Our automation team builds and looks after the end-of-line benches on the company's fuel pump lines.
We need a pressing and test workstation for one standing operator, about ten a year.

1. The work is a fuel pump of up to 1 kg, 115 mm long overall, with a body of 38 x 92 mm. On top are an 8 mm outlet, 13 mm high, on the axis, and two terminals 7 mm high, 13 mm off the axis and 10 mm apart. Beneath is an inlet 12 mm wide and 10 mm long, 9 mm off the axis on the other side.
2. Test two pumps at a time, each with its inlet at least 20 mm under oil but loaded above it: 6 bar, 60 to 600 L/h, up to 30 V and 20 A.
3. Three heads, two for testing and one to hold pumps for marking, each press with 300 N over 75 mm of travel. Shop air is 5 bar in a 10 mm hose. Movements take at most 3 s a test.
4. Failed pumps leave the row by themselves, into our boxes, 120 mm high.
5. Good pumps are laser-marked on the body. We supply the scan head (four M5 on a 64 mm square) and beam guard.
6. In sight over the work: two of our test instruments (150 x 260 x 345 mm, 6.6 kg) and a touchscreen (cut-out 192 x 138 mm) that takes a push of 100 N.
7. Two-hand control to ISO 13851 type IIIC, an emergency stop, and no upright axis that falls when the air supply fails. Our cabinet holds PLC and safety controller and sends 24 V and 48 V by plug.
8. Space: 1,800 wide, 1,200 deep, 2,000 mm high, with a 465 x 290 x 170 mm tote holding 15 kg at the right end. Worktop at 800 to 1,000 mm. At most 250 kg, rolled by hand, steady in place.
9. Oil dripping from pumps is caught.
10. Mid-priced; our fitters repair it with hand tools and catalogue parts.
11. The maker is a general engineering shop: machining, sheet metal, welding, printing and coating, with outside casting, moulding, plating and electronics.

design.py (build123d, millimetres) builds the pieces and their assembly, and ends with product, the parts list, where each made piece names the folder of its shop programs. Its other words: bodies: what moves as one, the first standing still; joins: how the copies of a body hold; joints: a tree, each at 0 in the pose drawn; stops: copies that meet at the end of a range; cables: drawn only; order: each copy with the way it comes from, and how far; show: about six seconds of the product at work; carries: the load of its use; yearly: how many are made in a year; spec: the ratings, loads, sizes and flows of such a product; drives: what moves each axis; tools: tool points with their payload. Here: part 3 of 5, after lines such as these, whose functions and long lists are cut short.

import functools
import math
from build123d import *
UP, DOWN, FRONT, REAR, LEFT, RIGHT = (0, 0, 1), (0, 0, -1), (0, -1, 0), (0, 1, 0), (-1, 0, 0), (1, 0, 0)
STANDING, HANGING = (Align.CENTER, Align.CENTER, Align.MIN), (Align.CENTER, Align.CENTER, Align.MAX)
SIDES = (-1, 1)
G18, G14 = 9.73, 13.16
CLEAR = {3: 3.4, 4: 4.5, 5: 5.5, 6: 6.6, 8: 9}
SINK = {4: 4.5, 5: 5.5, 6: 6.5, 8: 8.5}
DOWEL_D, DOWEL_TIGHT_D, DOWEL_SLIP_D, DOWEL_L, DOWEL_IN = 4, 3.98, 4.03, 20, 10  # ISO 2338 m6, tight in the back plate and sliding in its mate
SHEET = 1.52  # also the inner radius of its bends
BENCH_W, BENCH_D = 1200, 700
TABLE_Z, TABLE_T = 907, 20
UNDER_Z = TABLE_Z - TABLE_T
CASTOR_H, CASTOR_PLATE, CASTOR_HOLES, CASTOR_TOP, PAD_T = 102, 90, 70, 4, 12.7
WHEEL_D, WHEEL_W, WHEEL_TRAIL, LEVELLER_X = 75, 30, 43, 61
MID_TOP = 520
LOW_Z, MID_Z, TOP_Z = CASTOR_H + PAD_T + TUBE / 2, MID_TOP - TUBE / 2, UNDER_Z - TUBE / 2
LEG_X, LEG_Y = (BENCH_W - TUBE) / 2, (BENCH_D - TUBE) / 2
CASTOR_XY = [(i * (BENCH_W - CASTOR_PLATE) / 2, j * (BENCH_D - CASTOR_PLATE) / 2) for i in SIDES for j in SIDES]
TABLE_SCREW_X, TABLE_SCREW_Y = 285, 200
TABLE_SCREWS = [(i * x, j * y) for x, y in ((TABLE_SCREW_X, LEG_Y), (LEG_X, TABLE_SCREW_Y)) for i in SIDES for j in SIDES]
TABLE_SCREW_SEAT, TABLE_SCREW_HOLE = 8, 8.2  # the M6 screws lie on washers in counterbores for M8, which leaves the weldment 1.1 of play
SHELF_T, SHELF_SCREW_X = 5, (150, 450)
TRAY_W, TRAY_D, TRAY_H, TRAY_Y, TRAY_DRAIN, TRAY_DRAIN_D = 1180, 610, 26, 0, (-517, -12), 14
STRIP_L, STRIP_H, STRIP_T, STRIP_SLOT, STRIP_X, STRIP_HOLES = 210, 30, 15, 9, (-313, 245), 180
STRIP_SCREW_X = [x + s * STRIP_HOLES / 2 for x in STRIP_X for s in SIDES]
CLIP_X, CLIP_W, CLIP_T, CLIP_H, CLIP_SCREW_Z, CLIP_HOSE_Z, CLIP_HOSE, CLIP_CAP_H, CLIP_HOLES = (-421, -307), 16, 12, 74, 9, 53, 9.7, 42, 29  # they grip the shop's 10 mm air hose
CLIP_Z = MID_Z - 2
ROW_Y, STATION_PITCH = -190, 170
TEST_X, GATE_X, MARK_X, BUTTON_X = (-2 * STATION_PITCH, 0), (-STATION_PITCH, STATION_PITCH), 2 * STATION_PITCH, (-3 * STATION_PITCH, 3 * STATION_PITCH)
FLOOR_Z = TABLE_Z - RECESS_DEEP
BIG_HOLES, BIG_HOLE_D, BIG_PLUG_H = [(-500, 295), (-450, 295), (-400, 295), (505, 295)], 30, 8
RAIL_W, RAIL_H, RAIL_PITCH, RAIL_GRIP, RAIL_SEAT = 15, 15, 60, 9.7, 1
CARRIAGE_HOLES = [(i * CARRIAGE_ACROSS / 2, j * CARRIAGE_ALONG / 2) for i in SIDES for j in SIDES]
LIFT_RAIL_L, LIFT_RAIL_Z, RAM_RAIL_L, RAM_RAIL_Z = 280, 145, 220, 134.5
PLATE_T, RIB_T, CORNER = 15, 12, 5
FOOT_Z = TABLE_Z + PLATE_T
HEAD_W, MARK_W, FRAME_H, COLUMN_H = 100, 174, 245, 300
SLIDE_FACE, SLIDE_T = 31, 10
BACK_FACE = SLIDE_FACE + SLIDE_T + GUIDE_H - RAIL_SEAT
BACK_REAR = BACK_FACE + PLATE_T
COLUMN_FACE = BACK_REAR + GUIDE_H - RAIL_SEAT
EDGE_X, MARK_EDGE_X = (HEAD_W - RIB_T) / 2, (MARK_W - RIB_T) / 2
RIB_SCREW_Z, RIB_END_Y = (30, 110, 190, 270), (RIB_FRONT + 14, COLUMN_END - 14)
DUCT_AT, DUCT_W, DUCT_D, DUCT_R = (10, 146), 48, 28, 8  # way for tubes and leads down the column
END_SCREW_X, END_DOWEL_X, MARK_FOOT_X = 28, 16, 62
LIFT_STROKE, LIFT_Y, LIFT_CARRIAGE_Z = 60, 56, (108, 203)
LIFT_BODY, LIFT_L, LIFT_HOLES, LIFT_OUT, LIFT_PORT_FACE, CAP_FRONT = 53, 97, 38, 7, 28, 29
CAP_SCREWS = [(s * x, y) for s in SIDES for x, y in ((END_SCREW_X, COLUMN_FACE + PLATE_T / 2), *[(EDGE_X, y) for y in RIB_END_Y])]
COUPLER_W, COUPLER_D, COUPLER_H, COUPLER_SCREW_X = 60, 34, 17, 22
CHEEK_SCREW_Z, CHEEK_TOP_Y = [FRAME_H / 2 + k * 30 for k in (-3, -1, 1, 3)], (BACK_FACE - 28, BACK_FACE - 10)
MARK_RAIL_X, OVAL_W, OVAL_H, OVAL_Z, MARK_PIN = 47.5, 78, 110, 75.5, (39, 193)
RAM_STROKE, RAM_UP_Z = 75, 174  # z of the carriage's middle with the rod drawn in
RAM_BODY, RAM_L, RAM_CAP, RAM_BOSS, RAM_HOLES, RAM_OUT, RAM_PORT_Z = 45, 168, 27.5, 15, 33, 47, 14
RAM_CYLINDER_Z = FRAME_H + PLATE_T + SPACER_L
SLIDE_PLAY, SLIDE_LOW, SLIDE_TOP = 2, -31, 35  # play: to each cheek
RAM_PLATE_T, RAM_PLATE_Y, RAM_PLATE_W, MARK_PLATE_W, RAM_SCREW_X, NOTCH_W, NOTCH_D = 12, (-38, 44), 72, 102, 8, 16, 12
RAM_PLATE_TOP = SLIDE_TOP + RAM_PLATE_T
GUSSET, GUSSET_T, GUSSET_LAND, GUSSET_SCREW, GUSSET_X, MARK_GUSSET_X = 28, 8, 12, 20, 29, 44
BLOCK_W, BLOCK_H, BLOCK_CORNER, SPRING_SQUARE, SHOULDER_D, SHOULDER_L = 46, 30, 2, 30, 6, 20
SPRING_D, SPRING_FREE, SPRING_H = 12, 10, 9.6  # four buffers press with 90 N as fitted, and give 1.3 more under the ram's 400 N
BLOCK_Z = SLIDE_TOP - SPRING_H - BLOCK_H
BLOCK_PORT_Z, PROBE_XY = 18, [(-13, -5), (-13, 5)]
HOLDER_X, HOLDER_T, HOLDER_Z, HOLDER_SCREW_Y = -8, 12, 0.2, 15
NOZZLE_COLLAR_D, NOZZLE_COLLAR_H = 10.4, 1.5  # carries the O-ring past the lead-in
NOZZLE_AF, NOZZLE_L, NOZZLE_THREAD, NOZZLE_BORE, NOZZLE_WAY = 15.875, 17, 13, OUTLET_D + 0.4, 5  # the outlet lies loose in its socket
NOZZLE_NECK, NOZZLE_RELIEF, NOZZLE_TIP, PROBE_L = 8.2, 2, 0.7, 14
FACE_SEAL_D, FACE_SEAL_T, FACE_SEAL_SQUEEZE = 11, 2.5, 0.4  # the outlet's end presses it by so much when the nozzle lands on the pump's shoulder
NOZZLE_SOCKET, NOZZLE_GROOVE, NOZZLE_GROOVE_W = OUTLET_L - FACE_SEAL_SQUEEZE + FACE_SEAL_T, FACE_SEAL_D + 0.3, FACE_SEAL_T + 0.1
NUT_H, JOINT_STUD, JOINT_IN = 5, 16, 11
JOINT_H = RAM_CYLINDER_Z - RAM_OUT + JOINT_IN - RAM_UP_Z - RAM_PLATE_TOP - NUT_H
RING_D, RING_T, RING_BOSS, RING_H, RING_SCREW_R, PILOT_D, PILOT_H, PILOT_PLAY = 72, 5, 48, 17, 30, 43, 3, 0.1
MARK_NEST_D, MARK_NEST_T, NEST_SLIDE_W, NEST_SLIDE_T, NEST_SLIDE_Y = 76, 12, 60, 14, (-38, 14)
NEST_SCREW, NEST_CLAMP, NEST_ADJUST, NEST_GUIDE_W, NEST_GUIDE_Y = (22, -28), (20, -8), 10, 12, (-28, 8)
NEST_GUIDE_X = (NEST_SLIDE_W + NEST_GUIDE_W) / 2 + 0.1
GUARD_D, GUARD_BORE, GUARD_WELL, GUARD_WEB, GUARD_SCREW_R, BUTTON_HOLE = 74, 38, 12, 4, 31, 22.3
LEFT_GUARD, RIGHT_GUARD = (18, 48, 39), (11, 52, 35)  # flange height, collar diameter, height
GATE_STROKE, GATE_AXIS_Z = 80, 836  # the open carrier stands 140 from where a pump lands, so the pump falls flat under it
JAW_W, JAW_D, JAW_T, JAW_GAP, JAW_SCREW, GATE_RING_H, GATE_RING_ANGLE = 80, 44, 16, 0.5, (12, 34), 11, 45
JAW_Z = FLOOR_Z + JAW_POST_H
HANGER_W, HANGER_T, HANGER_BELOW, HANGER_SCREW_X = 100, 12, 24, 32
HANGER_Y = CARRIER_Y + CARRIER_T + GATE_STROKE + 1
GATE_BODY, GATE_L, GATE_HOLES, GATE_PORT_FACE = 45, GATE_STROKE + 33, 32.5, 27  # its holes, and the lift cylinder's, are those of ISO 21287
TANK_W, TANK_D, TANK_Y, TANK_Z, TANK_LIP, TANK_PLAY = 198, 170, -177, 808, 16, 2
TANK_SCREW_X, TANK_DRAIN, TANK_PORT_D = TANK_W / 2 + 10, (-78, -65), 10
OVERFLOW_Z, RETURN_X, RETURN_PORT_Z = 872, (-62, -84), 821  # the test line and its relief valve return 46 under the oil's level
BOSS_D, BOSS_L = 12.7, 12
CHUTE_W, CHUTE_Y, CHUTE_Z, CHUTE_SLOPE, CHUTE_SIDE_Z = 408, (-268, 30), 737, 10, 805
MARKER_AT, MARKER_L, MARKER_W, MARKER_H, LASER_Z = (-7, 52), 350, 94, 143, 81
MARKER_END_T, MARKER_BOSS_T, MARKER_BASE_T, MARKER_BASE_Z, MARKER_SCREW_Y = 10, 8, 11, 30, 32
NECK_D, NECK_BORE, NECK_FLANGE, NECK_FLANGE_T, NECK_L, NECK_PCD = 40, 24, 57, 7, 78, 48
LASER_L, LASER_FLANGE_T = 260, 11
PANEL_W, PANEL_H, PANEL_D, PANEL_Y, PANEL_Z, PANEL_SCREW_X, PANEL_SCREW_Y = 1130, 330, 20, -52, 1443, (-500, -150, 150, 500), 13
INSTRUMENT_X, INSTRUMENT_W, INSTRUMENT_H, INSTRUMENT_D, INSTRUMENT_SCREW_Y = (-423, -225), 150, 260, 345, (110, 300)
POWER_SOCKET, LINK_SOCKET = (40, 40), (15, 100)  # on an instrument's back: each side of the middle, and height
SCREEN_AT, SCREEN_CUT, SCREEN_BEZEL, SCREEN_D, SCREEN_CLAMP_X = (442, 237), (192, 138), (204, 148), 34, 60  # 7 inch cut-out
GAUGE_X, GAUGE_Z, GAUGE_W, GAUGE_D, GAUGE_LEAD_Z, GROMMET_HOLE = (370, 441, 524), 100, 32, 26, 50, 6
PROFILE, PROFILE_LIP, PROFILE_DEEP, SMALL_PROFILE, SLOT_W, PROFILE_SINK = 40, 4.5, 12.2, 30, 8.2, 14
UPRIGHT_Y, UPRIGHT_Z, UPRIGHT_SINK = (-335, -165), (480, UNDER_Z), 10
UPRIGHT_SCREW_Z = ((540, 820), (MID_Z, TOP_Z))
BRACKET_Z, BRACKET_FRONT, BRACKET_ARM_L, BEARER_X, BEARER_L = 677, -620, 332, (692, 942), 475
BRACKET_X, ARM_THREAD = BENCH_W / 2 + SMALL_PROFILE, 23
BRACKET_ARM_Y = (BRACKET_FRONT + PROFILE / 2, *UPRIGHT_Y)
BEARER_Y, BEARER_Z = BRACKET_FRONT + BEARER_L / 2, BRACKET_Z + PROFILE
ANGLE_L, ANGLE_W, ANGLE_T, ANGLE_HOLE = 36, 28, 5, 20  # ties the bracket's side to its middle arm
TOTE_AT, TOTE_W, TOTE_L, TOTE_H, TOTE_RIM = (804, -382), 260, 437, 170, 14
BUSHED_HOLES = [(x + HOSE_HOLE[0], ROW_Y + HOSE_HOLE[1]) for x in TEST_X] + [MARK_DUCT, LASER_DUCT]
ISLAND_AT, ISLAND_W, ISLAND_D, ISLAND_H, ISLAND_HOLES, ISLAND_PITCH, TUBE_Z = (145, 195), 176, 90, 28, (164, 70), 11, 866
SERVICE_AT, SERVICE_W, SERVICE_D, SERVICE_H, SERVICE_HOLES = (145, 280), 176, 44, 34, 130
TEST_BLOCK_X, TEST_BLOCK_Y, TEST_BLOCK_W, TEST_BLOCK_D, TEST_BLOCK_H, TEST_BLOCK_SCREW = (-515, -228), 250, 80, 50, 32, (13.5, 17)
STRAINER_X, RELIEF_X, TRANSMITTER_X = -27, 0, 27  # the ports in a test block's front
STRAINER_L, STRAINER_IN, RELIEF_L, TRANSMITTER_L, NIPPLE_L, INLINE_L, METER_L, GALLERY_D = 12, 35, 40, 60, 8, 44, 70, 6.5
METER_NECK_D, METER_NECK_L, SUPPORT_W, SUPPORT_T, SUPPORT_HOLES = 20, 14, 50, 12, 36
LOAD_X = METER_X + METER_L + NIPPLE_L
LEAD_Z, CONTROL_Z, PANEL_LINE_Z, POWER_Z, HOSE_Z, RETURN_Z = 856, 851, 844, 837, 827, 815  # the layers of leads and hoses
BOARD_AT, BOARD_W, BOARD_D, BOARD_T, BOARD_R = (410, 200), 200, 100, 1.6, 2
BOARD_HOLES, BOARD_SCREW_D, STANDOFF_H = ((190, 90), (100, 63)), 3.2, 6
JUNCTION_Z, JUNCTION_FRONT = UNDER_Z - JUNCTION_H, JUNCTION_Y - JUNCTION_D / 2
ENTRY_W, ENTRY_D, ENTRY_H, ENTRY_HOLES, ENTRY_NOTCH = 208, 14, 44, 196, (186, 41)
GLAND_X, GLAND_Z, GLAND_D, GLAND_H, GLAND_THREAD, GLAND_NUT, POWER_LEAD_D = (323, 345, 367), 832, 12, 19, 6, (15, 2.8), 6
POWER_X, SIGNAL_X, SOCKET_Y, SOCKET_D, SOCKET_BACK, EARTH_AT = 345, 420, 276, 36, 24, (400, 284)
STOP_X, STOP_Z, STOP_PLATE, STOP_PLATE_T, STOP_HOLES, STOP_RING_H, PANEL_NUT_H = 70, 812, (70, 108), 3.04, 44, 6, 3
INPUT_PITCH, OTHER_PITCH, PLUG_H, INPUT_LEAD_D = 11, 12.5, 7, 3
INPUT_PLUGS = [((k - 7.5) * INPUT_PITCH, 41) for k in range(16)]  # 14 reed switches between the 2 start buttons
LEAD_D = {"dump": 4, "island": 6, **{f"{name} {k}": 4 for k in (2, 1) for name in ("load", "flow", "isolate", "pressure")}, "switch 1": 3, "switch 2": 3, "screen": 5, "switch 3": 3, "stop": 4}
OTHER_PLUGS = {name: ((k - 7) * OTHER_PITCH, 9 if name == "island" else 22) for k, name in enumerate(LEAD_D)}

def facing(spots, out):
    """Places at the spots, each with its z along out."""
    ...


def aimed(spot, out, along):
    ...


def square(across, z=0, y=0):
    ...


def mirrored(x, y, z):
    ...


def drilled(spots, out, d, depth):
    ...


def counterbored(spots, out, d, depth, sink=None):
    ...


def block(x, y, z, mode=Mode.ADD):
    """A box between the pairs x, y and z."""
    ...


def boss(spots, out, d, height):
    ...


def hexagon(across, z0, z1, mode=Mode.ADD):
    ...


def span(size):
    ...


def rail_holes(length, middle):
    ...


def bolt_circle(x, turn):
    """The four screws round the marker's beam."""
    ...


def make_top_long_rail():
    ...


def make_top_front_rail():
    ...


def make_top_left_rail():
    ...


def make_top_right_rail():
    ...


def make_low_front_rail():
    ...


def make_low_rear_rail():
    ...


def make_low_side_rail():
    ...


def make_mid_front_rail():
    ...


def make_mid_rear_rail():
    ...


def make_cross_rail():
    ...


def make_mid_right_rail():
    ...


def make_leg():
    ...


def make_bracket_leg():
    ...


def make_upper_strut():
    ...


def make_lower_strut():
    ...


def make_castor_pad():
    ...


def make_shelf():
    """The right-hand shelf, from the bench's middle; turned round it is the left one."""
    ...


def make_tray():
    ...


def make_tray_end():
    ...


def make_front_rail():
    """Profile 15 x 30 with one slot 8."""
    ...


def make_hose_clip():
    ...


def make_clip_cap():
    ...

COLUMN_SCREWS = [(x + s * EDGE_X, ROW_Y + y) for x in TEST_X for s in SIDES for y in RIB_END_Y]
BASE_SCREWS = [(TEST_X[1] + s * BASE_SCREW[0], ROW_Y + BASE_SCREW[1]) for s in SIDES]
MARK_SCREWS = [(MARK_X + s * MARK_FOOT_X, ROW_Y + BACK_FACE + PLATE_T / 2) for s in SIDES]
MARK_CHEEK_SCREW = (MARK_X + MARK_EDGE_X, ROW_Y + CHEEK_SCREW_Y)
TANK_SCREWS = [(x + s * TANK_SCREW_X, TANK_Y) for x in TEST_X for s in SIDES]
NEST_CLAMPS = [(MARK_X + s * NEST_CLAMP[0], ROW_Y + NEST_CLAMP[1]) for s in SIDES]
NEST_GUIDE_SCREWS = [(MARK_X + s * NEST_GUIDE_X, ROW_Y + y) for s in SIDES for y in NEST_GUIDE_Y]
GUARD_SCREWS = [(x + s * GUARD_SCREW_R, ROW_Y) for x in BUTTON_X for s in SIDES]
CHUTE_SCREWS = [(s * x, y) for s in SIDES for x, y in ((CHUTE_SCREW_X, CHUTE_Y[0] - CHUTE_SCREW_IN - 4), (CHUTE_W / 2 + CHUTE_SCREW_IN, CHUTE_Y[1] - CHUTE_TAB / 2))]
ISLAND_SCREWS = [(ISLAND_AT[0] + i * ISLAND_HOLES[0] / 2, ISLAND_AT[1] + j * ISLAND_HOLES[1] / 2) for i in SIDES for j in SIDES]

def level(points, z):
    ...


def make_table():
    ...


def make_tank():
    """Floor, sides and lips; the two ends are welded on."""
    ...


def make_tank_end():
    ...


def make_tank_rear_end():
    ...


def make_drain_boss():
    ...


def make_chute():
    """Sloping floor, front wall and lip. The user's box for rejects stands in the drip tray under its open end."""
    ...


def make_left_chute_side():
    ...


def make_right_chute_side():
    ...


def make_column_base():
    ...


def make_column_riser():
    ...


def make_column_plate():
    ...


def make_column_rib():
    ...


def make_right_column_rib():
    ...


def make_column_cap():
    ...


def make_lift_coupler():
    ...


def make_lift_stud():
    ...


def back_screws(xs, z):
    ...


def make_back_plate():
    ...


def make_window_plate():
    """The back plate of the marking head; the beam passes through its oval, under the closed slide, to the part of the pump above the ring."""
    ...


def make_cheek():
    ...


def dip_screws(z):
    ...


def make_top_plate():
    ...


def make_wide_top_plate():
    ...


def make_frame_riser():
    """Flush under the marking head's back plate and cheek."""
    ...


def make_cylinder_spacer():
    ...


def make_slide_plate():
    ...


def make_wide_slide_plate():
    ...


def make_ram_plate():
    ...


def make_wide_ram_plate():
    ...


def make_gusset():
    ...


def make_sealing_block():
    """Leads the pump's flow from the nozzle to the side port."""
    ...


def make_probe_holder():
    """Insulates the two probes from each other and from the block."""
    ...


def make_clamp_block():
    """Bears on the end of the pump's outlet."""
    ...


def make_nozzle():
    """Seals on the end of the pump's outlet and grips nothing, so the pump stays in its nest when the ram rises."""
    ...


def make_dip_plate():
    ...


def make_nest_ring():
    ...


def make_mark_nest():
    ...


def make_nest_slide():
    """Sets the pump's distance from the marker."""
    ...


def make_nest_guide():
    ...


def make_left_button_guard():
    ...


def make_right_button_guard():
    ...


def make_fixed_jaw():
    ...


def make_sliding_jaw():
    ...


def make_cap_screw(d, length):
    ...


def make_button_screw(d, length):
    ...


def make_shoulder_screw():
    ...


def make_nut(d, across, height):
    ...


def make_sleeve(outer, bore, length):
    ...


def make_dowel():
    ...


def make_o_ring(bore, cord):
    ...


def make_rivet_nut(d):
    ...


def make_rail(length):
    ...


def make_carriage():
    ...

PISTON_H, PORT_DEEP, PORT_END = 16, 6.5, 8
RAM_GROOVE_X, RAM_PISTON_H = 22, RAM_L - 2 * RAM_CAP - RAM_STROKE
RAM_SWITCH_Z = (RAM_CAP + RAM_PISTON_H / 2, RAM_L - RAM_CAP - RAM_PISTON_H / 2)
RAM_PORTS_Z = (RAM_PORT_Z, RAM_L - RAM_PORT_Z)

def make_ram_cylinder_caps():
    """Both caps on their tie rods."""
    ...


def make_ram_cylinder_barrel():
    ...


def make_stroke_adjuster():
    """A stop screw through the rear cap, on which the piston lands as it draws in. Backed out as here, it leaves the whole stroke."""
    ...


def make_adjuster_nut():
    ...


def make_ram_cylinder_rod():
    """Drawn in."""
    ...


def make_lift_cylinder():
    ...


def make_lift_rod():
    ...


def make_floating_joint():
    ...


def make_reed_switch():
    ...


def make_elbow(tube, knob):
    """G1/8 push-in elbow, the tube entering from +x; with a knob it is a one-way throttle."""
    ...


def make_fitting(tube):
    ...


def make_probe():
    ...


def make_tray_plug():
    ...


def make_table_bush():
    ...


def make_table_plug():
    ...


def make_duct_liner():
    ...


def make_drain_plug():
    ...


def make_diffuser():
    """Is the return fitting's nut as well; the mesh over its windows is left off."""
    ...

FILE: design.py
# ---------------------------------------------------------------- castors and tote
def make_castor_frame():
    fork, crown = WHEEL_W / 2 + 5, CASTOR_H - 13
    with BuildPart() as castor:
        with BuildSketch(Plane.XY.offset(30)):
            Circle(31)
            with Locations((-26, 0)):
                Rectangle(52, 2 * fork)
        extrude(amount=crown - 30)
        with BuildSketch(Plane.XY.offset(crown)):  # the crown's rolled edge
            Circle(32)
            with Locations((-23, 0)):
                Rectangle(46, 2 * fork + 2)
        extrude(amount=-6)
        block((-60, 8), span(WHEEL_W + 4), (0, crown - 6), Mode.SUBTRACT)
        with BuildSketch(Plane.XZ):
            Polygon((-8, 30), (40, 30), (40, 66), (16, 44), align=None)
            Polygon((-60, 55), (-52, 50), (-45, 62), (-45, 80), (-60, 80), align=None)
        extrude(amount=40, both=True, mode=Mode.SUBTRACT)
        boss([(0, 0, crown)], UP, 58, CASTOR_H - CASTOR_TOP - crown)  # swivel race
        with BuildSketch(Plane.XY.offset(CASTOR_H - CASTOR_TOP)):
            RectangleRounded(CASTOR_PLATE, CASTOR_PLATE, 6)
        extrude(amount=CASTOR_TOP)
        drilled(square(CASTOR_HOLES, CASTOR_H), UP, CLEAR[8], CASTOR_TOP)
        with BuildSketch(Plane.XY.offset(68)):
            with Locations(((LEVELLER_X + 30) / 2, 0)):
                SlotCenterToCenter(LEVELLER_X - 30, 34)
        extrude(amount=6)
        with BuildSketch(Plane.XZ):
            Polygon((22, 54), (LEVELLER_X - 10, 69), (22, 69), align=None)
        extrude(amount=10, both=True)
        drilled([(LEVELLER_X, 0, 74)], UP, 16, 6)
        boss([(-WHEEL_TRAIL, -fork - 3, WHEEL_D / 2)], REAR, 10, 2 * fork + 6)  # axle
        for way in (FRONT, REAR):
            boss([Vector(-WHEEL_TRAIL, 0, WHEEL_D / 2) + Vector(way) * fork], way, 13, 2)  # its riveted heads
    return castor.part


def make_castor_wheel():
    with BuildPart() as wheel:
        boss([(0, -WHEEL_W / 2, 0)], REAR, WHEEL_D, WHEEL_W)
        fillet(wheel.edges().filter_by(GeomType.CIRCLE), 7)
        for way in (FRONT, REAR):
            drilled([Vector(way) * WHEEL_W / 2], way, 54, 2)
        drilled([(0, -WHEEL_W / 2, 0)], FRONT, 10.1, WHEEL_W)
    return wheel.part


def make_castor_foot():
    with BuildPart() as foot:
        Cylinder(35, 12, align=STANDING)
        chamfer(foot.edges().group_by(Axis.Z)[0], 3)
        chamfer(foot.edges().group_by(Axis.Z)[-1], 1)
        hexagon(27, 12, 26)
        hexagon(26, 26, 39)
        Cylinder(8, 80, align=STANDING)
        hexagon(15, 80, 94)
    return foot.part


def make_tote():
    with BuildPart() as tote:
        with BuildSketch():
            RectangleRounded(TOTE_W, TOTE_L, 4)
        extrude(amount=TOTE_H)
        with BuildSketch(Plane.XY.offset(TOTE_H - TOTE_RIM)):
            RectangleRounded(TOTE_W + 2 * TOTE_RIM, TOTE_L + 2 * TOTE_RIM, 8)
        extrude(amount=TOTE_RIM)
        with Locations((0, 0, 0)), GridLocations(TOTE_W, 43, 2, 9):
            Box(3, 2.5, 52, align=STANDING)  # ribs
        with BuildSketch(Plane.XY.offset(3)):
            RectangleRounded(TOTE_W - 5, TOTE_L - 5, 2)
        extrude(amount=TOTE_H, mode=Mode.SUBTRACT)
    return tote.part


# ---------------------------------------------------------------- controls
def make_instrument_case():
    with BuildPart() as case:
        block(span(INSTRUMENT_W), (0, INSTRUMENT_D), (0, INSTRUMENT_H))
        drilled([(0, y, 0) for y in INSTRUMENT_SCREW_Y], DOWN, 5, 12)
        drilled(mirrored(POWER_SOCKET[0], INSTRUMENT_D, POWER_SOCKET[1]), REAR, 12, 3)  # supply and pump
        drilled(mirrored(LINK_SOCKET[0], INSTRUMENT_D, LINK_SOCKET[1]), REAR, 8, 3)  # RS-485 in and out
    return case.part


def make_instrument_face():
    with BuildPart() as face:
        block(span(INSTRUMENT_W + 4), (-1, 0), (-2, INSTRUMENT_H + 2))
    return face.part


def make_touchscreen():
    with BuildPart() as screen:
        block(span(SCREEN_BEZEL[0]), (-7, 0), span(SCREEN_BEZEL[1]))
        block(span(160), (-7, -3), span(100), Mode.SUBTRACT)
        chamfer(screen.edges().group_by(Axis.Y)[0], 2)
        block(span(SCREEN_CUT[0] - 1), (0, SCREEN_D), span(SCREEN_CUT[1] - 1))
        for x in span(2 * SCREEN_CLAMP_X):
            for s in SIDES:  # slots for the clamps' hooks
                top = s * (SCREEN_CUT[1] - 1) / 2
                block((x - 5, x + 5), (SHEET + 12, SHEET + 22), (top, top - 4 * s), Mode.SUBTRACT)
                block((x - 5, x + 5), (SHEET + 12, SHEET + 25), (top - 2 * s, top - 4 * s), Mode.SUBTRACT)
    return screen.part


CLAMP_SCREW_Z, CLAMP_SCREW_L = 5.5, 25


def make_screen_clamp():
    """Hooks into the case; its screw presses on the panel's back."""
    with BuildPart() as clamp:
        block(span(14), (10, 22), (0, 10))
        block(span(9.8), (16, 22), (-3.8, 0))
        block(span(9.8), (16, 24.8), (-3.8, -2))
        drilled([(0, 22, CLAMP_SCREW_Z)], REAR, 4, 12)
    return clamp.part


def make_pressure_switch():
    with BuildPart() as switch:
        block(span(GAUGE_W), span(GAUGE_W), (0, GAUGE_D))
        chamfer(switch.edges().filter_by(Axis.Z), 2)
        block(span(24), (-2, 12), (GAUGE_D - 1, GAUGE_D), Mode.SUBTRACT)
        boss([(x, -9, GAUGE_D) for x in (-8, 0, 8)], UP, 4, 1)
        boss([(0, -GAUGE_W / 2, GAUGE_D / 2)], FRONT, 10, 8)  # gland
        Cylinder(6, 14, align=HANGING)
        drilled([(0, 0, -14)], DOWN, 4, 10)
    return switch.part


BUTTON_BODY_L, STOP_DEEP = 36, 47


def make_start_button():
    with BuildPart() as button:
        Cylinder(15, 3, align=STANDING)
        Cylinder(12, 8, align=STANDING)
        fillet(button.edges().group_by(Axis.Z)[-1], 2)
        Cylinder(11, BUTTON_BODY_L, align=HANGING)
    return button.part


def make_stop_button():
    with BuildPart() as stop:
        Cylinder(14.75, 11, align=STANDING)
        Cylinder(9, 20, align=STANDING)
        boss([(0, 0, 20)], UP, 40, 19)
        fillet(stop.edges().group_by(Axis.Z)[-1], 9)
        Cylinder(11, 13, align=HANGING)
    return stop.part


def make_stop_contacts():
    with BuildPart() as contacts:
        block(span(29.5), span(29.5), (-19, -13))
        block(span(20), span(38), (-STOP_DEEP, -19))
    return contacts.part


def make_laser_module():
    with BuildPart() as laser:
        boss([(0, 0, 0)], LEFT, NECK_FLANGE, LASER_FLANGE_T)
        boss([(0, 0, 0)], LEFT, 38, LASER_L)
        drilled([(0, 0, 0)], RIGHT, 12, 3)  # exit window
        drilled(bolt_circle(0, 45), RIGHT, CLEAR[4], LASER_FLANGE_T)
    return laser.part


ISLAND_PORT_X, ISLAND_GAUGE_Y = [(k - 6.5) * ISLAND_PITCH for k in range(14)], (-27, 27)


def make_valve_island():
    z = TUBE_Z - UNDER_Z
    with BuildPart() as island:
        block(span(ISLAND_W), span(ISLAND_D), (-ISLAND_H, 0))
        with Locations((0, 0, -ISLAND_H)), GridLocations(2 * ISLAND_PITCH, 0, 7, 1):
            Box(18, ISLAND_D - 10, 10, align=HANGING)  # the seven valves
        drilled([(x, -ISLAND_D / 2, z) for x in ISLAND_PORT_X], FRONT, 6, 12)
        drilled([(-ISLAND_W / 2, 0, -SERVICE_H / 2)], LEFT, 8, 12)
        drilled([(ISLAND_W / 2, y, -SERVICE_H / 2) for y in ISLAND_GAUGE_Y], RIGHT, 4, 10)  # gauge ports on the pressing side of rams 1 and 2
        boss([(x, ISLAND_D / 2, -14) for x in (-40, 40)], REAR, 12, 12)  # silencers
        block((ISLAND_W / 2, ISLAND_W / 2 + 8), span(40), (-26, -12))  # multipole socket
        drilled([(x - ISLAND_AT[0], y - ISLAND_AT[1], 0) for x, y in ISLAND_SCREWS], UP, CLEAR[5], ISLAND_H)
    return island.part


def make_air_service_unit():
    with BuildPart() as unit:
        block(span(SERVICE_W), span(SERVICE_D), (-SERVICE_H, 0))
        with Locations((0, 0, -SERVICE_H)), GridLocations(SERVICE_W / 4, SERVICE_D, 3, 2):
            Box(2, 3, SERVICE_H, align=STANDING, mode=Mode.SUBTRACT)  # filter, regulator, gauge, dump valve
        boss([(-22, 0, -SERVICE_H)], DOWN, 30, 10)
        boss([(14, 0, -SERVICE_H)], DOWN, 24, 12)
        boss([(44, 0, -SERVICE_H)], DOWN, 14, 14)  # inlet for the shop's 10 mm hose
        drilled([(44, 0, -SERVICE_H - 14)], DOWN, 10, 12)
        drilled([(-SERVICE_W / 2, 0, -SERVICE_H / 2)], LEFT, 8, 12)
        drilled([(SERVICE_W / 2, -10, -SERVICE_H / 2)], RIGHT, 4, 10)
        drilled(mirrored(SERVICE_HOLES / 2, 0, 0), UP, CLEAR[5], SERVICE_H)
    return unit.part


def inline_unit(length, head_d, head_h, outlet, neck=0):
    """A unit in the test line, with a G1/4 inlet: the flow runs along z, its head stands toward +x."""
    with BuildPart() as unit:
        Cylinder(METER_NECK_D / 2, length, align=STANDING)
        Box(26, 26, length - neck, align=STANDING)
        if neck:
            boss([(0, -14, (length - neck) / 2)], REAR, 50, 28)  # chamber of the oval gears
        boss([(13, 0, length / 2)], RIGHT, head_d, head_h)
        drilled([(0, 0, 0)], DOWN, G14, 11)
        drilled([(0, 0, length)], UP, outlet, 11)
        drilled([(0, 0, length)], UP, GALLERY_D, length)
    return unit.part


def make_isolating_valve():
    return inline_unit(INLINE_L, 25, 40, G14)


def make_load_valve():
    return inline_unit(INLINE_L, 25, 40, G18)


def make_flow_meter():
    return inline_unit(METER_L, 24, 40, G14, METER_NECK_L)


def make_nipple():
    """Its lock nut seals at any angle, so each unit is turned to the front first."""
    with BuildPart() as nipple:
        boss([(0, 0, -9)], UP, G14, NIPPLE_L + 18)
        hexagon(17, 0, NIPPLE_L / 2)
        hexagon(19, NIPPLE_L / 2, NIPPLE_L)
        drilled([(0, 0, -9)], DOWN, GALLERY_D, NIPPLE_L + 18)
    return nipple.part


def port_unit(length):
    """A round body with a G1/4 stud and a G1/8 port in its end."""
    Cylinder(G14 / 2, 9, align=HANGING)
    hexagon(17, 0, 8)
    Cylinder(8.4, length, align=STANDING)
    drilled([(0, 0, length)], UP, G18, 8)


def make_strainer():
    """Its thimble stands in the test block; the mesh over the windows is left off."""
    with BuildPart() as strainer:
        port_unit(STRAINER_L)
        Cylinder(5, STRAINER_IN, align=HANGING)
        drilled([(0, 0, STRAINER_L)], UP, 8, STRAINER_L + STRAINER_IN - 1)
        block(span(12), span(GALLERY_D), (2 - STRAINER_IN, -12), Mode.SUBTRACT)
    return strainer.part


def make_relief_valve():
    with BuildPart() as valve:  # shut
        port_unit(RELIEF_L)
        drilled([(0, 0, -9)], DOWN, GALLERY_D, 12)
    return valve.part


def make_transmitter():
    with BuildPart() as transmitter:
        Cylinder(G14 / 2, 9, align=HANGING)
        hexagon(19, 0, 8)
        Cylinder(9.4, TRANSMITTER_L - 10, align=STANDING)
        Cylinder(6, TRANSMITTER_L, align=STANDING)
    return transmitter.part


def make_cable_entry():
    """Two foam strips in a split frame, drawn as they close round the leads; it stays on the table when the cover comes off."""
    leads = [(x, LEAD_Z, INPUT_LEAD_D) for x, _ in INPUT_PLUGS] + [(x, CONTROL_Z, LEAD_D[name]) for name, (x, _) in OTHER_PLUGS.items()]
    with BuildPart() as entry:
        Box(ENTRY_W, ENTRY_D, ENTRY_H, align=HANGING)
        for x, z, d in leads:
            drilled([(x, ENTRY_D / 2, z - UNDER_Z)], REAR, d, ENTRY_D)
        counterbored(mirrored(ENTRY_HOLES / 2, 0, -ENTRY_H), DOWN, 5, ENTRY_H)
    return entry.part


def make_gland():
    with BuildPart() as gland:  # body, seal and dome nut as tightened
        Cylinder(GLAND_D / 2, GLAND_THREAD, align=HANGING)
        hexagon(14, 0, 4.6)
        Cylinder(GLAND_D / 2, GLAND_H, align=STANDING)
        hexagon(14, 8, 16)
        drilled([(0, 0, GLAND_H)], UP, POWER_LEAD_D, GLAND_H + GLAND_THREAD)
    return gland.part


def make_base_connector():
    with BuildPart() as socket:
        Cylinder(22, 3, align=STANDING)
        Cylinder(SOCKET_D / 2, 16, align=STANDING)
        Cylinder(SOCKET_D / 2, SOCKET_BACK, align=HANGING)
        drilled([(0, 0, 16)], UP, SOCKET_D - 5, 12)
        block(span(3), (12, 16), (4, 16))  # key
    return socket.part


# ---------------------------------------------------------------- places
def at(spots):
    return [Pos(*spot) for spot in spots]


def on_each(frames, places):
    return [frame * place for frame in frames for place in places]


def rail_screws(x, face, length, middle):
    return facing([(x, face + RAIL_SEAT - RAIL_GRIP, z) for z in rail_holes(length, middle)], FRONT)


def on_rail(x, face, z):
    return aimed((x, face + RAIL_SEAT, z), FRONT, UP)


def front_of_bench(z):
    return Pos(0, -LEG_Y, z)


def rear_of_bench(z):
    return Pos(0, LEG_Y, z) * Rot(0, 0, 180)


def side_of_bench(side, z):
    return Pos(side * LEG_X, 0, z) * Rot(0, 0, 90 * side)


def upright(x, y, z0, z1):
    return aimed((x, y, (z0 + z1) / 2), FRONT if x > 0 else REAR, UP)


RAM_DROP = (RAM_STROKE, RAM_STROKE, 0)
HEADS = at((x, ROW_Y, FOOT_Z) for x in (*TEST_X, MARK_X))
TEST_HEADS, MARK_HEAD = HEADS[:2], HEADS[2]
RAMS = [head * Pos(0, 0, RAM_UP_Z - drop) for head, drop in zip(HEADS, RAM_DROP)]
RAM_RAILS = [(0, 0), (1, 0), (2, -MARK_RAIL_X), (2, MARK_RAIL_X)]  # head, x
CHEEKS = [(0, -EDGE_X), (0, EDGE_X), (1, -EDGE_X), (1, EDGE_X), (2, MARK_EDGE_X)]
GUSSETS = [ram * Pos(s * x, SLIDE_FACE, SLIDE_TOP) for ram, x in zip(RAMS, (GUSSET_X, GUSSET_X, MARK_GUSSET_X)) for s in SIDES]
BLOCKS = on_each(RAMS, at([(0, 0, BLOCK_Z)]))
RAM_CYLINDERS = on_each(HEADS, at([(0, 0, RAM_CYLINDER_Z)]))
LIFT_CYLINDERS = on_each(TEST_HEADS, at([(0, LIFT_Y, COLUMN_H + PLATE_T)]))
GATES, INWARD = at((x, ROW_Y, 0) for x in GATE_X), (RIGHT, LEFT)
GATE_CYLINDERS = on_each(GATES, [aimed((0, HANGER_Y + HANGER_T, GATE_AXIS_Z), REAR, RIGHT)])
JAWS = on_each(GATES, [Pos(0, 0, JAW_Z), Pos(0, 0, JAW_Z) * Rot(0, 0, 180)])  # sliding, fixed
NEST_Z = FLOOR_Z + NEST_SLIDE_T
RINGS = [HEADS[1], Pos(MARK_X, ROW_Y, NEST_Z + MARK_NEST_T)]  # the left nest has none
BUTTONS = at((x, ROW_Y, TABLE_Z + guard[2] - GUARD_WELL) for x, guard in zip(BUTTON_X, (LEFT_GUARD, RIGHT_GUARD)))
TANKS = at((x, TANK_Y, TANK_Z) for x in TEST_X)
CASTORS = at(level(CASTOR_XY, 0))
RETURNS = on_each(TANKS, facing([(x, TANK_D / 2, RETURN_PORT_Z - TANK_Z) for x in RETURN_X], REAR))
CLIPS = at((x, BENCH_D / 2, CLIP_Z) for x in CLIP_X)
MARKER = Pos(*MARKER_AT, TABLE_Z)
NECK = MARKER * Pos(MARKER_L / 2 + MARKER_END_T, 0, LASER_Z)
PANEL = Pos(0, PANEL_Y, PANEL_Z)
SCREEN = PANEL * Pos(SCREEN_AT[0], 0, SCREEN_AT[1])
SCREEN_CLAMPS = [SCREEN * Rot(0, turn, 0) * Pos(s * SCREEN_CLAMP_X, SHEET, (SCREEN_CUT[1] - 1) / 2) for turn in (0, 180) for s in SIDES]
STOP = aimed((STOP_X, -BENCH_D / 2, STOP_Z), FRONT, RIGHT)  # the mushroom stands 42 proud of the frame
EARTH = aimed((*EARTH_AT, UNDER_Z), DOWN, LEFT)
BOARD = Pos(*BOARD_AT, UNDER_Z - STANDOFF_H) * Rot(180, 0, 0)
TEST_Z = UNDER_Z - TEST_BLOCK_H / 2
TEST_BLOCKS = at((x, TEST_BLOCK_Y, TEST_Z) for x in TEST_BLOCK_X)
STRAINERS, RELIEFS, TRANSMITTERS = (on_each(TEST_BLOCKS, [aimed((x, -TEST_BLOCK_D / 2, 0), FRONT, RIGHT)]) for x in (STRAINER_X, RELIEF_X, TRANSMITTER_X))
INLETS, RELIEF_OUTLETS = on_each(STRAINERS, at([(0, 0, STRAINER_L)])), on_each(RELIEFS, at([(0, 0, RELIEF_L)]))
OUTLETS = on_each(TEST_BLOCKS, [aimed((LOAD_X + INLINE_L, 0, 0), RIGHT, FRONT)])
GLANDS = facing([(x, JUNCTION_FRONT, GLAND_Z) for x in GLAND_X], FRONT)

FENCES = [aimed((x, BEARER_Y, BEARER_Z - PROFILE / 2), RIGHT, REAR) for x in (BEARER_X[0] - PROFILE / 2 - SHEET, BEARER_X[1] + PROFILE / 2)]
BEARER_SCREWS = [(x, y) for x in BEARER_X for y in BRACKET_ARM_Y]
INSTRUMENT_SCREWS = [(x, PANEL_Y + y) for x in INSTRUMENT_X for y in INSTRUMENT_SCREW_Y]
ANGLE = Pos(BRACKET_X, UPRIGHT_Y[0] - PROFILE / 2, BRACKET_Z)
ANGLE_HOLES = [ANGLE * aimed((ANGLE_HOLE, 0, 0), FRONT, RIGHT), ANGLE * aimed((0, -ANGLE_HOLE, 0), RIGHT, FRONT)]
TOP_LONG_RAILS = ["Top front rail-1", "Top long rail-1"]
LARGE_NUTS = [  # tube, mouth, outward
    *[(tube, spot, UP) for tube, s in zip(TOP_LONG_RAILS, SIDES) for spot in mirrored(TABLE_SCREW_X, s * LEG_Y, UNDER_Z)],
    *[(f"Top {side} rail-1", (s * LEG_X, y, UNDER_Z), UP) for side, s in zip(("left", "right"), SIDES) for y in span(2 * TABLE_SCREW_Y)],
    *[(f"{rail} front rail-1", (x, -BENCH_D / 2, z), FRONT) for rail, z in (("Low", LOW_Z), ("Mid", MID_Z)) for x in STRIP_SCREW_X],
    *[("Mid rear rail-1", (x, BENCH_D / 2, CLIP_Z + CLIP_SCREW_Z), REAR) for x in CLIP_X],
    *[("Bracket leg-1", (BENCH_W / 2, UPRIGHT_Y[0], z), RIGHT) for z in UPRIGHT_SCREW_Z[0]],
    *[(f"{rail} right rail-1", (BENCH_W / 2, UPRIGHT_Y[1], z), RIGHT) for rail, z in zip(("Mid", "Top"), UPRIGHT_SCREW_Z[1])],
    *[("Top front rail-1", (STOP_X + x, -BENCH_D / 2, TOP_Z), FRONT) for x in span(STOP_HOLES)],
]
SHELF_NUTS = [(f"Mid {side} rail-1", spot, UP) for side, s in zip(("front", "rear"), SIDES) for x in SHELF_SCREW_X for spot in mirrored(x, s * LEG_Y, MID_TOP)]
PANEL_NUTS = [("Panel beam-1", (x, PANEL_Y + PANEL_SCREW_Y, PANEL_Z + SHEET), DOWN) for x in PANEL_SCREW_X]


def mouths(nuts):
    return [Plane(spot, z_dir=out).location for _, spot, out in nuts]


def in_line(*xs):
    return on_each(TEST_BLOCKS, [aimed((x, 0, 0), RIGHT, FRONT) for x in xs])


def compact_switches(size, stroke, length, side):
    return [aimed((side[0] * size / 2, 0, (length + s * stroke) / 2), side, UP) for s in SIDES]


def compact_ports(face, length, ways):
    return [aimed((0, face, z), REAR, way) for z, way in zip((PORT_END, length - PORT_END), ways)]


RAM_THROTTLES = [cylinder * aimed((RAM_BODY / 2, 0, z), RIGHT, way) for cylinder, low in zip(RAM_CYLINDERS, (UP, UP, REAR)) for z, way in zip(RAM_PORTS_Z, (low, REAR))]
LIFT_THROTTLES = on_each(LIFT_CYLINDERS, compact_ports(LIFT_PORT_FACE, LIFT_L, ((1, 0, 1), DOWN)))
GATE_THROTTLES = [cylinder * port for cylinder, inward in zip(GATE_CYLINDERS, INWARD) for port in compact_ports(GATE_PORT_FACE, GATE_L, (inward, UP))]
RAM_SWITCHES = on_each(RAM_CYLINDERS, [aimed((RAM_GROOVE_X, 0, z), RIGHT, UP) for z in RAM_SWITCH_Z])
LIFT_SWITCHES = on_each(LIFT_CYLINDERS, compact_switches(LIFT_BODY, LIFT_STROKE, LIFT_L, RIGHT))
GATE_SWITCHES = [cylinder * switch for cylinder, inward in zip(GATE_CYLINDERS, INWARD) for switch in compact_switches(GATE_BODY, GATE_STROKE, GATE_L, inward)]
WASHER_5, WASHER_6, WASHER_8 = (10, 5.3, 1), (12, 6.4, 1.6), (16, 8.4, 1.6)  # ISO 7089

if __name__ == "__main__":
    assembly = Compound(children=[
        # frame
        front_of_bench(LOW_Z) * make_low_front_rail(),  # Low front rail-1
        rear_of_bench(LOW_Z) * make_low_rear_rail(),  # Low rear rail-1
        *[side_of_bench(s, LOW_Z) * make_low_side_rail() for s in SIDES],  # Low side rail
        front_of_bench(MID_Z) * make_mid_front_rail(),  # Mid front rail-1
        rear_of_bench(MID_Z) * make_mid_rear_rail(),  # Mid rear rail-1
        side_of_bench(1, MID_Z) * make_mid_right_rail(),  # Mid right rail-1
        *[Pos(x, 0, z) * Rot(0, 0, -90) * make_cross_rail() for x, z in ((0, LOW_Z), (0, MID_Z), (-LEG_X, MID_Z))],  # Cross rail
        front_of_bench(TOP_Z) * make_top_front_rail(),  # Top front rail-1
        rear_of_bench(TOP_Z) * make_top_long_rail(),  # Top long rail-1
        side_of_bench(-1, TOP_Z) * make_top_left_rail(),  # Top left rail-1
        side_of_bench(1, TOP_Z) * make_top_right_rail(),  # Top right rail-1
        *[upright(i * LEG_X, j * LEG_Y, LOW_Z, TOP_Z) * make_leg() for i, j in ((-1, -1), (-1, 1), (1, 1))],  # Leg
        upright(LEG_X, -LEG_Y, LOW_Z, TOP_Z) * make_bracket_leg(),  # Bracket leg-1
        *[upright(0, s * LEG_Y, LOW_Z, MID_Z) * make_lower_strut() for s in SIDES],  # Lower strut
        *[upright(0, s * LEG_Y, MID_Z, TOP_Z) * make_upper_strut() for s in SIDES],  # Upper strut
        *[castor * Pos(0, 0, CASTOR_H) * make_castor_pad() for castor in CASTORS],  # Castor pad
        *[place * make_rivet_nut(6) for place in mouths(LARGE_NUTS)],  # Frame rivet nut
        *[place * make_rivet_nut(5) for place in mouths(SHELF_NUTS)],  # Shelf rivet nut
        *[castor * make_castor_frame() for castor in CASTORS],  # Castor fork
        *[castor * Pos(-WHEEL_TRAIL, 0, WHEEL_D / 2) * make_castor_wheel() for castor in CASTORS],  # Castor wheel
        *[castor * Pos(LEVELLER_X, 0, 0) * make_castor_foot() for castor in CASTORS],  # Levelling foot
        *[place * make_cap_screw(8, 16) for place in on_each(CASTORS, facing(square(CASTOR_HOLES, CASTOR_H - CASTOR_TOP), DOWN))],  # Castor screw
        *[Pos(0, 0, MID_TOP) * Rot(0, 0, turn) * make_shelf() for turn in (0, 180)],  # Shelf
        *[place * Pos(0, 0, SHELF_T) * make_button_screw(5, 20) for place in mouths(SHELF_NUTS)],  # Shelf screw
        Pos(0, TRAY_Y, MID_TOP + SHELF_T) * make_tray(),  # Drip tray-1
        *[aimed((x, TRAY_Y, MID_TOP + SHELF_T), RIGHT, REAR) * make_tray_end() for x in (-TRAY_W / 2, TRAY_W / 2 - SHEET)],  # Drip tray end
        Pos(TRAY_DRAIN[0], TRAY_Y + TRAY_DRAIN[1], MID_TOP + SHELF_T) * make_tray_plug(),  # Tray plug-1
        *[Pos(x, -BENCH_D / 2, z) * make_front_rail() for z in (LOW_Z, MID_Z) for x in STRIP_X],  # Front rail
        *[place * make_cap_screw(6, 25) for place in facing([(x, STRIP_SLOT - STRIP_T - BENCH_D / 2, z) for z in (LOW_Z, MID_Z) for x in STRIP_SCREW_X], FRONT)],  # Front rail screw
        *[clip * make_hose_clip() for clip in CLIPS],  # Hose clip
        *[place * make_cap_screw(6, 20) for place in on_each(CLIPS, facing([(0, CLIP_T - SINK[6], CLIP_SCREW_Z)], REAR))],  # Clip screw
        *[clip * Pos(0, CLIP_T, CLIP_HOSE_Z) * make_clip_cap() for clip in CLIPS],  # Clip cap
        *[place * make_cap_screw(4, 16) for place in on_each(CLIPS, facing([(0, 2 * CLIP_T - SINK[4], CLIP_HOSE_Z + s * CLIP_HOLES / 2) for s in SIDES], REAR))],  # Clip cap screw
        # table, tanks and chute
        Pos(0, 0, UNDER_Z) * make_table(),  # Table-1
        *[place * make_sleeve(*WASHER_6) for place in at(level(TABLE_SCREWS, TABLE_Z - SINK[TABLE_SCREW_SEAT]))],  # Table washer
        *[place * make_cap_screw(6, 30) for place in at(level(TABLE_SCREWS, TABLE_Z - SINK[TABLE_SCREW_SEAT] + WASHER_6[2]))],  # Table screw
        Pos(*BIG_HOLES[-1], UNDER_Z) * make_table_plug(),  # Table plug-1
        *[place * make_table_bush() for place in at(level(BUSHED_HOLES, TABLE_Z))],  # Table bush
        *[tank * make_tank() for tank in TANKS],  # Tank
        *[tank * aimed((0, SHEET - TANK_D / 2, 0), FRONT, RIGHT) * make_tank_end() for tank in TANKS],  # Tank end
        *[tank * aimed((0, TANK_D / 2, 0), FRONT, RIGHT) * make_tank_rear_end() for tank in TANKS],  # Tank rear end
        *[tank * Pos(*TANK_DRAIN, -BOSS_L) * make_drain_boss() for tank in TANKS],  # Drain boss
        *[place * make_drain_plug() for place in on_each(TANKS, facing([(*TANK_DRAIN, -BOSS_L)], DOWN))],  # Drain plug
        *[place * make_fitting(8) for place in RETURNS],  # Return fitting
        *[place * aimed((0, 0, -SHEET), DOWN, RIGHT) * make_diffuser() for place in RETURNS],  # Return diffuser
        *[place * make_button_screw(4, 10) for place in at(level(TANK_SCREWS, FLOOR_Z + SHEET))],  # Tank screw
        Pos(0, CHUTE_Y[0], CHUTE_Z) * make_chute(),  # Chute-1
        Pos(-CHUTE_W / 2, CHUTE_Y[0], CHUTE_Z) * make_left_chute_side(),  # Left chute side-1
        Pos(CHUTE_W / 2, CHUTE_Y[0], CHUTE_Z) * make_right_chute_side(),  # Right chute side-1
        *[place * make_button_screw(5, 12) for place in facing(level(CHUTE_SCREWS, UNDER_Z - SHEET), DOWN)],  # Chute screw
        # columns
        HEADS[0] * Pos(0, 0, -PLATE_T) * make_column_riser(),  # Column riser-1
        HEADS[1] * Pos(0, 0, -PLATE_T) * make_column_base(),  # Column base-1
        *[place * make_cap_screw(5, 20) for place in at(level(BASE_SCREWS, FOOT_Z - SINK[5]))],  # Base screw
        *[head * make_column_plate() for head in TEST_HEADS],  # Column plate
        *[head * Pos(-EDGE_X, 0, 0) * make_column_rib() for head in TEST_HEADS],  # Column rib
        *[head * Pos(EDGE_X, 0, 0) * make_right_column_rib() for head in TEST_HEADS],  # Right column rib
        *[place * make_cap_screw(5, 20) for place in on_each(TEST_HEADS, facing([(s * EDGE_X, COLUMN_FACE + SINK[5], z) for s in SIDES for z in RIB_SCREW_Z], FRONT))],  # Rib screw
        *[place * make_cap_screw(6, 50) for place in facing(level(COLUMN_SCREWS + MARK_SCREWS, UNDER_Z), DOWN)],  # Column screw
        *[head * on_rail(0, COLUMN_FACE, LIFT_RAIL_Z) * make_rail(LIFT_RAIL_L) for head in TEST_HEADS],  # Lift rail
        *[place * make_cap_screw(4, 20) for place in on_each(TEST_HEADS, rail_screws(0, COLUMN_FACE, LIFT_RAIL_L, LIFT_RAIL_Z))],  # Lift rail screw
        *[head * Pos(0, 0, COLUMN_H) * make_column_cap() for head in TEST_HEADS],  # Column cap
        *[head * Pos(*DUCT_AT, COLUMN_H + PLATE_T) * make_duct_liner() for head in TEST_HEADS],  # Duct liner
        *[place * make_cap_screw(5, 20) for place in on_each(TEST_HEADS, at(level(CAP_SCREWS, COLUMN_H + PLATE_T - SINK[5])))],  # Column cap screw
        *[cylinder * make_lift_cylinder() for cylinder in LIFT_CYLINDERS],  # Lift cylinder
        *[cylinder * make_lift_rod() for cylinder in LIFT_CYLINDERS],  # Lift piston rod
        *[place * make_cap_screw(6, 20) for place in on_each(LIFT_CYLINDERS, facing(square(LIFT_HOLES, SINK[6] - PLATE_T), DOWN))],  # Lift cylinder screw
        *[place * make_elbow(6, True) for place in LIFT_THROTTLES],  # Lift throttle
        *[place * make_reed_switch() for place in LIFT_SWITCHES],  # Lift reed switch
        # head frames
        *[head * Pos(0, LIFT_Y, FRAME_H + PLATE_T) * make_lift_stud() for head in TEST_HEADS],  # Lift stud
        *[head * Pos(0, LIFT_Y, FRAME_H + PLATE_T) * make_lift_coupler() for head in TEST_HEADS],  # Lift coupler
        *[place * make_cap_screw(5, 20) for place in on_each(TEST_HEADS, at(mirrored(COUPLER_SCREW_X, LIFT_Y, FRAME_H + PLATE_T + COUPLER_H - SINK[5])))],  # Coupler screw
        *[head * on_rail(0, COLUMN_FACE, z) * make_carriage() for head in TEST_HEADS for z in LIFT_CARRIAGE_Z],  # Lift carriage
        *[place * make_cap_screw(5, 16) for place in on_each(TEST_HEADS, facing([(x, BACK_FACE + SINK[5], z + dz) for z in LIFT_CARRIAGE_Z for x, dz in CARRIAGE_HOLES], FRONT))],  # Lift carriage screw
        *[head * make_back_plate() for head in TEST_HEADS],  # Back plate
        MARK_HEAD * make_window_plate(),  # Window plate-1
        MARK_HEAD * Pos(0, 0, -PLATE_T) * make_frame_riser(),  # Frame riser-1
        *[HEADS[k] * Pos(x, 0, 0) * make_cheek() for k, x in CHEEKS],  # Cheek
        *[HEADS[k] * place * make_cap_screw(5, 20) for k, x in CHEEKS for place in facing([(x, BACK_REAR - SINK[5], z) for z in CHEEK_SCREW_Z], REAR)],  # Cheek screw
        aimed((*MARK_CHEEK_SCREW, UNDER_Z), DOWN, RIGHT) * make_cap_screw(5, 45),  # Cheek foot screw-1
        *[head * Pos(0, 0, -PLATE_T) * make_dip_plate() for head in TEST_HEADS],  # Dip plate
        *[place * make_cap_screw(5, 20) for place in on_each(TEST_HEADS, facing(dip_screws(SINK[5] - PLATE_T), DOWN))],  # Dip plate screw
        *[place * make_dowel() for place in on_each(TEST_HEADS, at(mirrored(END_DOWEL_X, BACK_FACE + PLATE_T / 2, DOWEL_IN - DOWEL_L)))],  # Dip plate dowel
        *[head * Pos(0, 0, FRAME_H) * make_top_plate() for head in TEST_HEADS],  # Top plate
        MARK_HEAD * Pos(0, 0, FRAME_H) * make_wide_top_plate(),  # Wide top plate-1
        *[head * place * make_cap_screw(5, 20) for head, edge in zip(HEADS, (EDGE_X, EDGE_X, MARK_EDGE_X)) for place in at(back_screws([END_SCREW_X, edge], FRAME_H + PLATE_T - SINK[5]))],  # Top plate screw
        *[HEADS[k] * Pos(x, y, FRAME_H + PLATE_T - SINK[5]) * make_cap_screw(5, 20) for k, x in CHEEKS for y in CHEEK_TOP_Y],  # Cheek top screw
        *[place * make_dowel() for place in on_each(HEADS, at(mirrored(END_DOWEL_X, BACK_FACE + PLATE_T / 2, FRAME_H - DOWEL_IN)))],  # Top plate dowel
        *[HEADS[k] * on_rail(x, BACK_FACE, RAM_RAIL_Z) * make_rail(RAM_RAIL_L) for k, x in RAM_RAILS],  # Ram rail
        *[HEADS[k] * place * make_cap_screw(4, 20) for k, x in RAM_RAILS for place in rail_screws(x, BACK_FACE, RAM_RAIL_L, RAM_RAIL_Z)],  # Ram rail screw
        *[place * make_cylinder_spacer() for place in on_each(HEADS, at(square(RAM_HOLES, FRAME_H + PLATE_T)))],  # Cylinder spacer
        *[place * make_cap_screw(6, 70) for place in on_each(HEADS, facing(square(RAM_HOLES, FRAME_H + SINK[6]), DOWN))],  # Spacer screw
        *[cylinder * make_ram_cylinder_caps() for cylinder in RAM_CYLINDERS],  # Ram cylinder
        *[cylinder * make_ram_cylinder_barrel() for cylinder in RAM_CYLINDERS],  # Ram barrel
        *[cylinder * Pos(0, 0, RAM_L + RAM_BOSS) * make_stroke_adjuster() for cylinder in RAM_CYLINDERS],  # Stroke adjuster
        *[cylinder * Pos(0, 0, RAM_L + RAM_BOSS) * make_adjuster_nut() for cylinder in RAM_CYLINDERS],  # Adjuster lock nut
        *[place * make_elbow(6, True) for place in RAM_THROTTLES],  # Ram throttle
        *[place * make_reed_switch() for place in RAM_SWITCHES],  # Ram reed switch
        # rams
        *[cylinder * Pos(0, 0, -drop) * make_ram_cylinder_rod() for cylinder, drop in zip(RAM_CYLINDERS, RAM_DROP)],  # Ram piston rod
        *[ram * Pos(0, 0, RAM_PLATE_TOP + NUT_H) * make_floating_joint() for ram in RAMS],  # Floating joint
        *[ram * Pos(0, 0, RAM_PLATE_TOP) * make_nut(10, 16, NUT_H) for ram in RAMS],  # Joint nut
        *[ram * Pos(0, 0, RAM_PLATE_TOP + NUT_H + JOINT_H) * make_nut(10, 16, NUT_H) for ram in RAMS],  # Rod nut
        *[RAMS[k] * on_rail(x, BACK_FACE, 0) * make_carriage() for k, x in RAM_RAILS],  # Ram carriage
        *[RAMS[k] * place * make_cap_screw(5, 12) for k, x in RAM_RAILS for place in facing([(x + dx, SLIDE_FACE + SINK[5], z) for dx, z in CARRIAGE_HOLES], FRONT)],  # Ram carriage screw
        *[ram * make_slide_plate() for ram in RAMS[:2]],  # Slide plate
        RAMS[2] * make_wide_slide_plate(),  # Wide slide plate-1
        *[ram * Pos(0, 0, SLIDE_TOP) * make_ram_plate() for ram in RAMS[:2]],  # Ram plate
        RAMS[2] * Pos(0, 0, SLIDE_TOP) * make_wide_ram_plate(),  # Wide ram plate-1
        *[place * make_cap_screw(5, 16) for place in on_each(RAMS, at(mirrored(RAM_SCREW_X, SLIDE_FACE + SLIDE_T / 2, RAM_PLATE_TOP - SINK[5])))],  # Ram plate screw
        *[gusset * make_gusset() for gusset in GUSSETS],  # Gusset
        *[place * make_cap_screw(4, 12) for place in on_each(GUSSETS, facing([(0, SLIDE_T - SINK[4], -GUSSET_SCREW)], REAR))],  # Gusset rear screw
        *[gusset * Pos(0, -GUSSET_SCREW, SLIDE_T - SINK[4]) * make_cap_screw(4, 12) for gusset in GUSSETS],  # Gusset top screw
        *[place * make_sealing_block() for place in BLOCKS[:2]],  # Sealing block
        BLOCKS[2] * make_clamp_block(),  # Clamp block-1
        *[place * make_sleeve(SPRING_D, SHOULDER_D + 0.2, SPRING_FREE) for place in on_each(BLOCKS, at(square(SPRING_SQUARE, BLOCK_H)))],  # Urethane buffer
        *[place * make_shoulder_screw() for place in on_each(BLOCKS, at(square(SPRING_SQUARE, BLOCK_H)))],  # Shoulder screw
        *[place * Pos(0, 0, -NOZZLE_L) * make_nozzle() for place in BLOCKS[:2]],  # Nozzle
        *[place * Pos(0, 0, NOZZLE_SOCKET - FACE_SEAL_T - NOZZLE_L) * make_sleeve(FACE_SEAL_D, NOZZLE_WAY, FACE_SEAL_T) for place in BLOCKS[:2]],  # Nozzle face seal
        *[place * Pos(0, 0, NOZZLE_COLLAR_H + NOZZLE_RELIEF / 2) * make_o_ring(8, 1.5) for place in BLOCKS[:2]],  # Nozzle neck O-ring
        *[place * Pos(0, 0, HOLDER_Z) * make_probe_holder() for place in BLOCKS[:2]],  # Probe holder
        *[place * make_cap_screw(4, 20) for place in on_each(BLOCKS[:2], facing([(SINK[4] - BLOCK_W / 2, s * HOLDER_SCREW_Y, HOLDER_Z + HOLDER_T / 2) for s in SIDES], LEFT))],  # Probe holder screw
        *[place * make_probe() for place in on_each(BLOCKS[:2], at(level(PROBE_XY, HOLDER_Z)))],  # Contact probe
        *[place * make_fitting(8) for place in on_each(BLOCKS[:2], facing([(BLOCK_W / 2, 0, BLOCK_PORT_Z)], RIGHT))],  # Hose fitting
        # nests and start buttons
        *[ring * make_nest_ring() for ring in RINGS],  # Nest ring
        *[place * make_cap_screw(4, 12) for place in on_each(RINGS, at(mirrored(RING_SCREW_R, 0, RING_T)))],  # Nest ring screw
        Pos(MARK_X, ROW_Y, FLOOR_Z) * make_nest_slide(),  # Nest slide-1
        Pos(MARK_X, ROW_Y, NEST_Z) * make_mark_nest(),  # Marking nest-1
        *[Pos(MARK_X, ROW_Y, NEST_Z) * place * make_cap_screw(5, 16) for place in at(mirrored(*NEST_SCREW, MARK_NEST_T - SINK[5]))],  # Marking nest screw
        *[place * make_cap_screw(5, 20) for place in facing(level(NEST_CLAMPS, UNDER_Z), DOWN)],  # Nest clamp screw
        *[Pos(MARK_X + s * NEST_GUIDE_X, ROW_Y, FLOOR_Z) * make_nest_guide() for s in SIDES],  # Nest guide
        *[place * make_cap_screw(4, 16) for place in at(level(NEST_GUIDE_SCREWS, FLOOR_Z + NEST_GUIDE_W - SINK[4]))],  # Nest guide screw
        Pos(BUTTON_X[0], ROW_Y, TABLE_Z) * make_left_button_guard(),  # Left button guard-1
        Pos(BUTTON_X[1], ROW_Y, TABLE_Z) * make_right_button_guard(),  # Right button guard-1
        *[place * make_cap_screw(5, 30) for place in facing(level(GUARD_SCREWS, UNDER_Z), DOWN)],  # Guard screw
        *[button * make_start_button() for button in BUTTONS],  # Start button
        *[button * Pos(0, 0, -GUARD_WEB - PANEL_NUT_H) * make_nut(22, 25, PANEL_NUT_H) for button in BUTTONS],  # Start button nut
        # gates
        *[jaw * make_sliding_jaw() for jaw in JAWS[::2]],  # Sliding jaw
        *[jaw * make_fixed_jaw() for jaw in JAWS[1::2]],  # Fixed jaw
        *[place * make_cap_screw(5, 20) for place in on_each(JAWS[::2], at(mirrored(*JAW_SCREW, JAW_T - JAW_GAP - SINK[5])))],  # Sliding jaw screw
        *[place * make_cap_screw(5, 35) for place in on_each(JAWS[1::2], at(mirrored(*JAW_SCREW, JAW_T - SINK[5])))],  # Fixed jaw screw
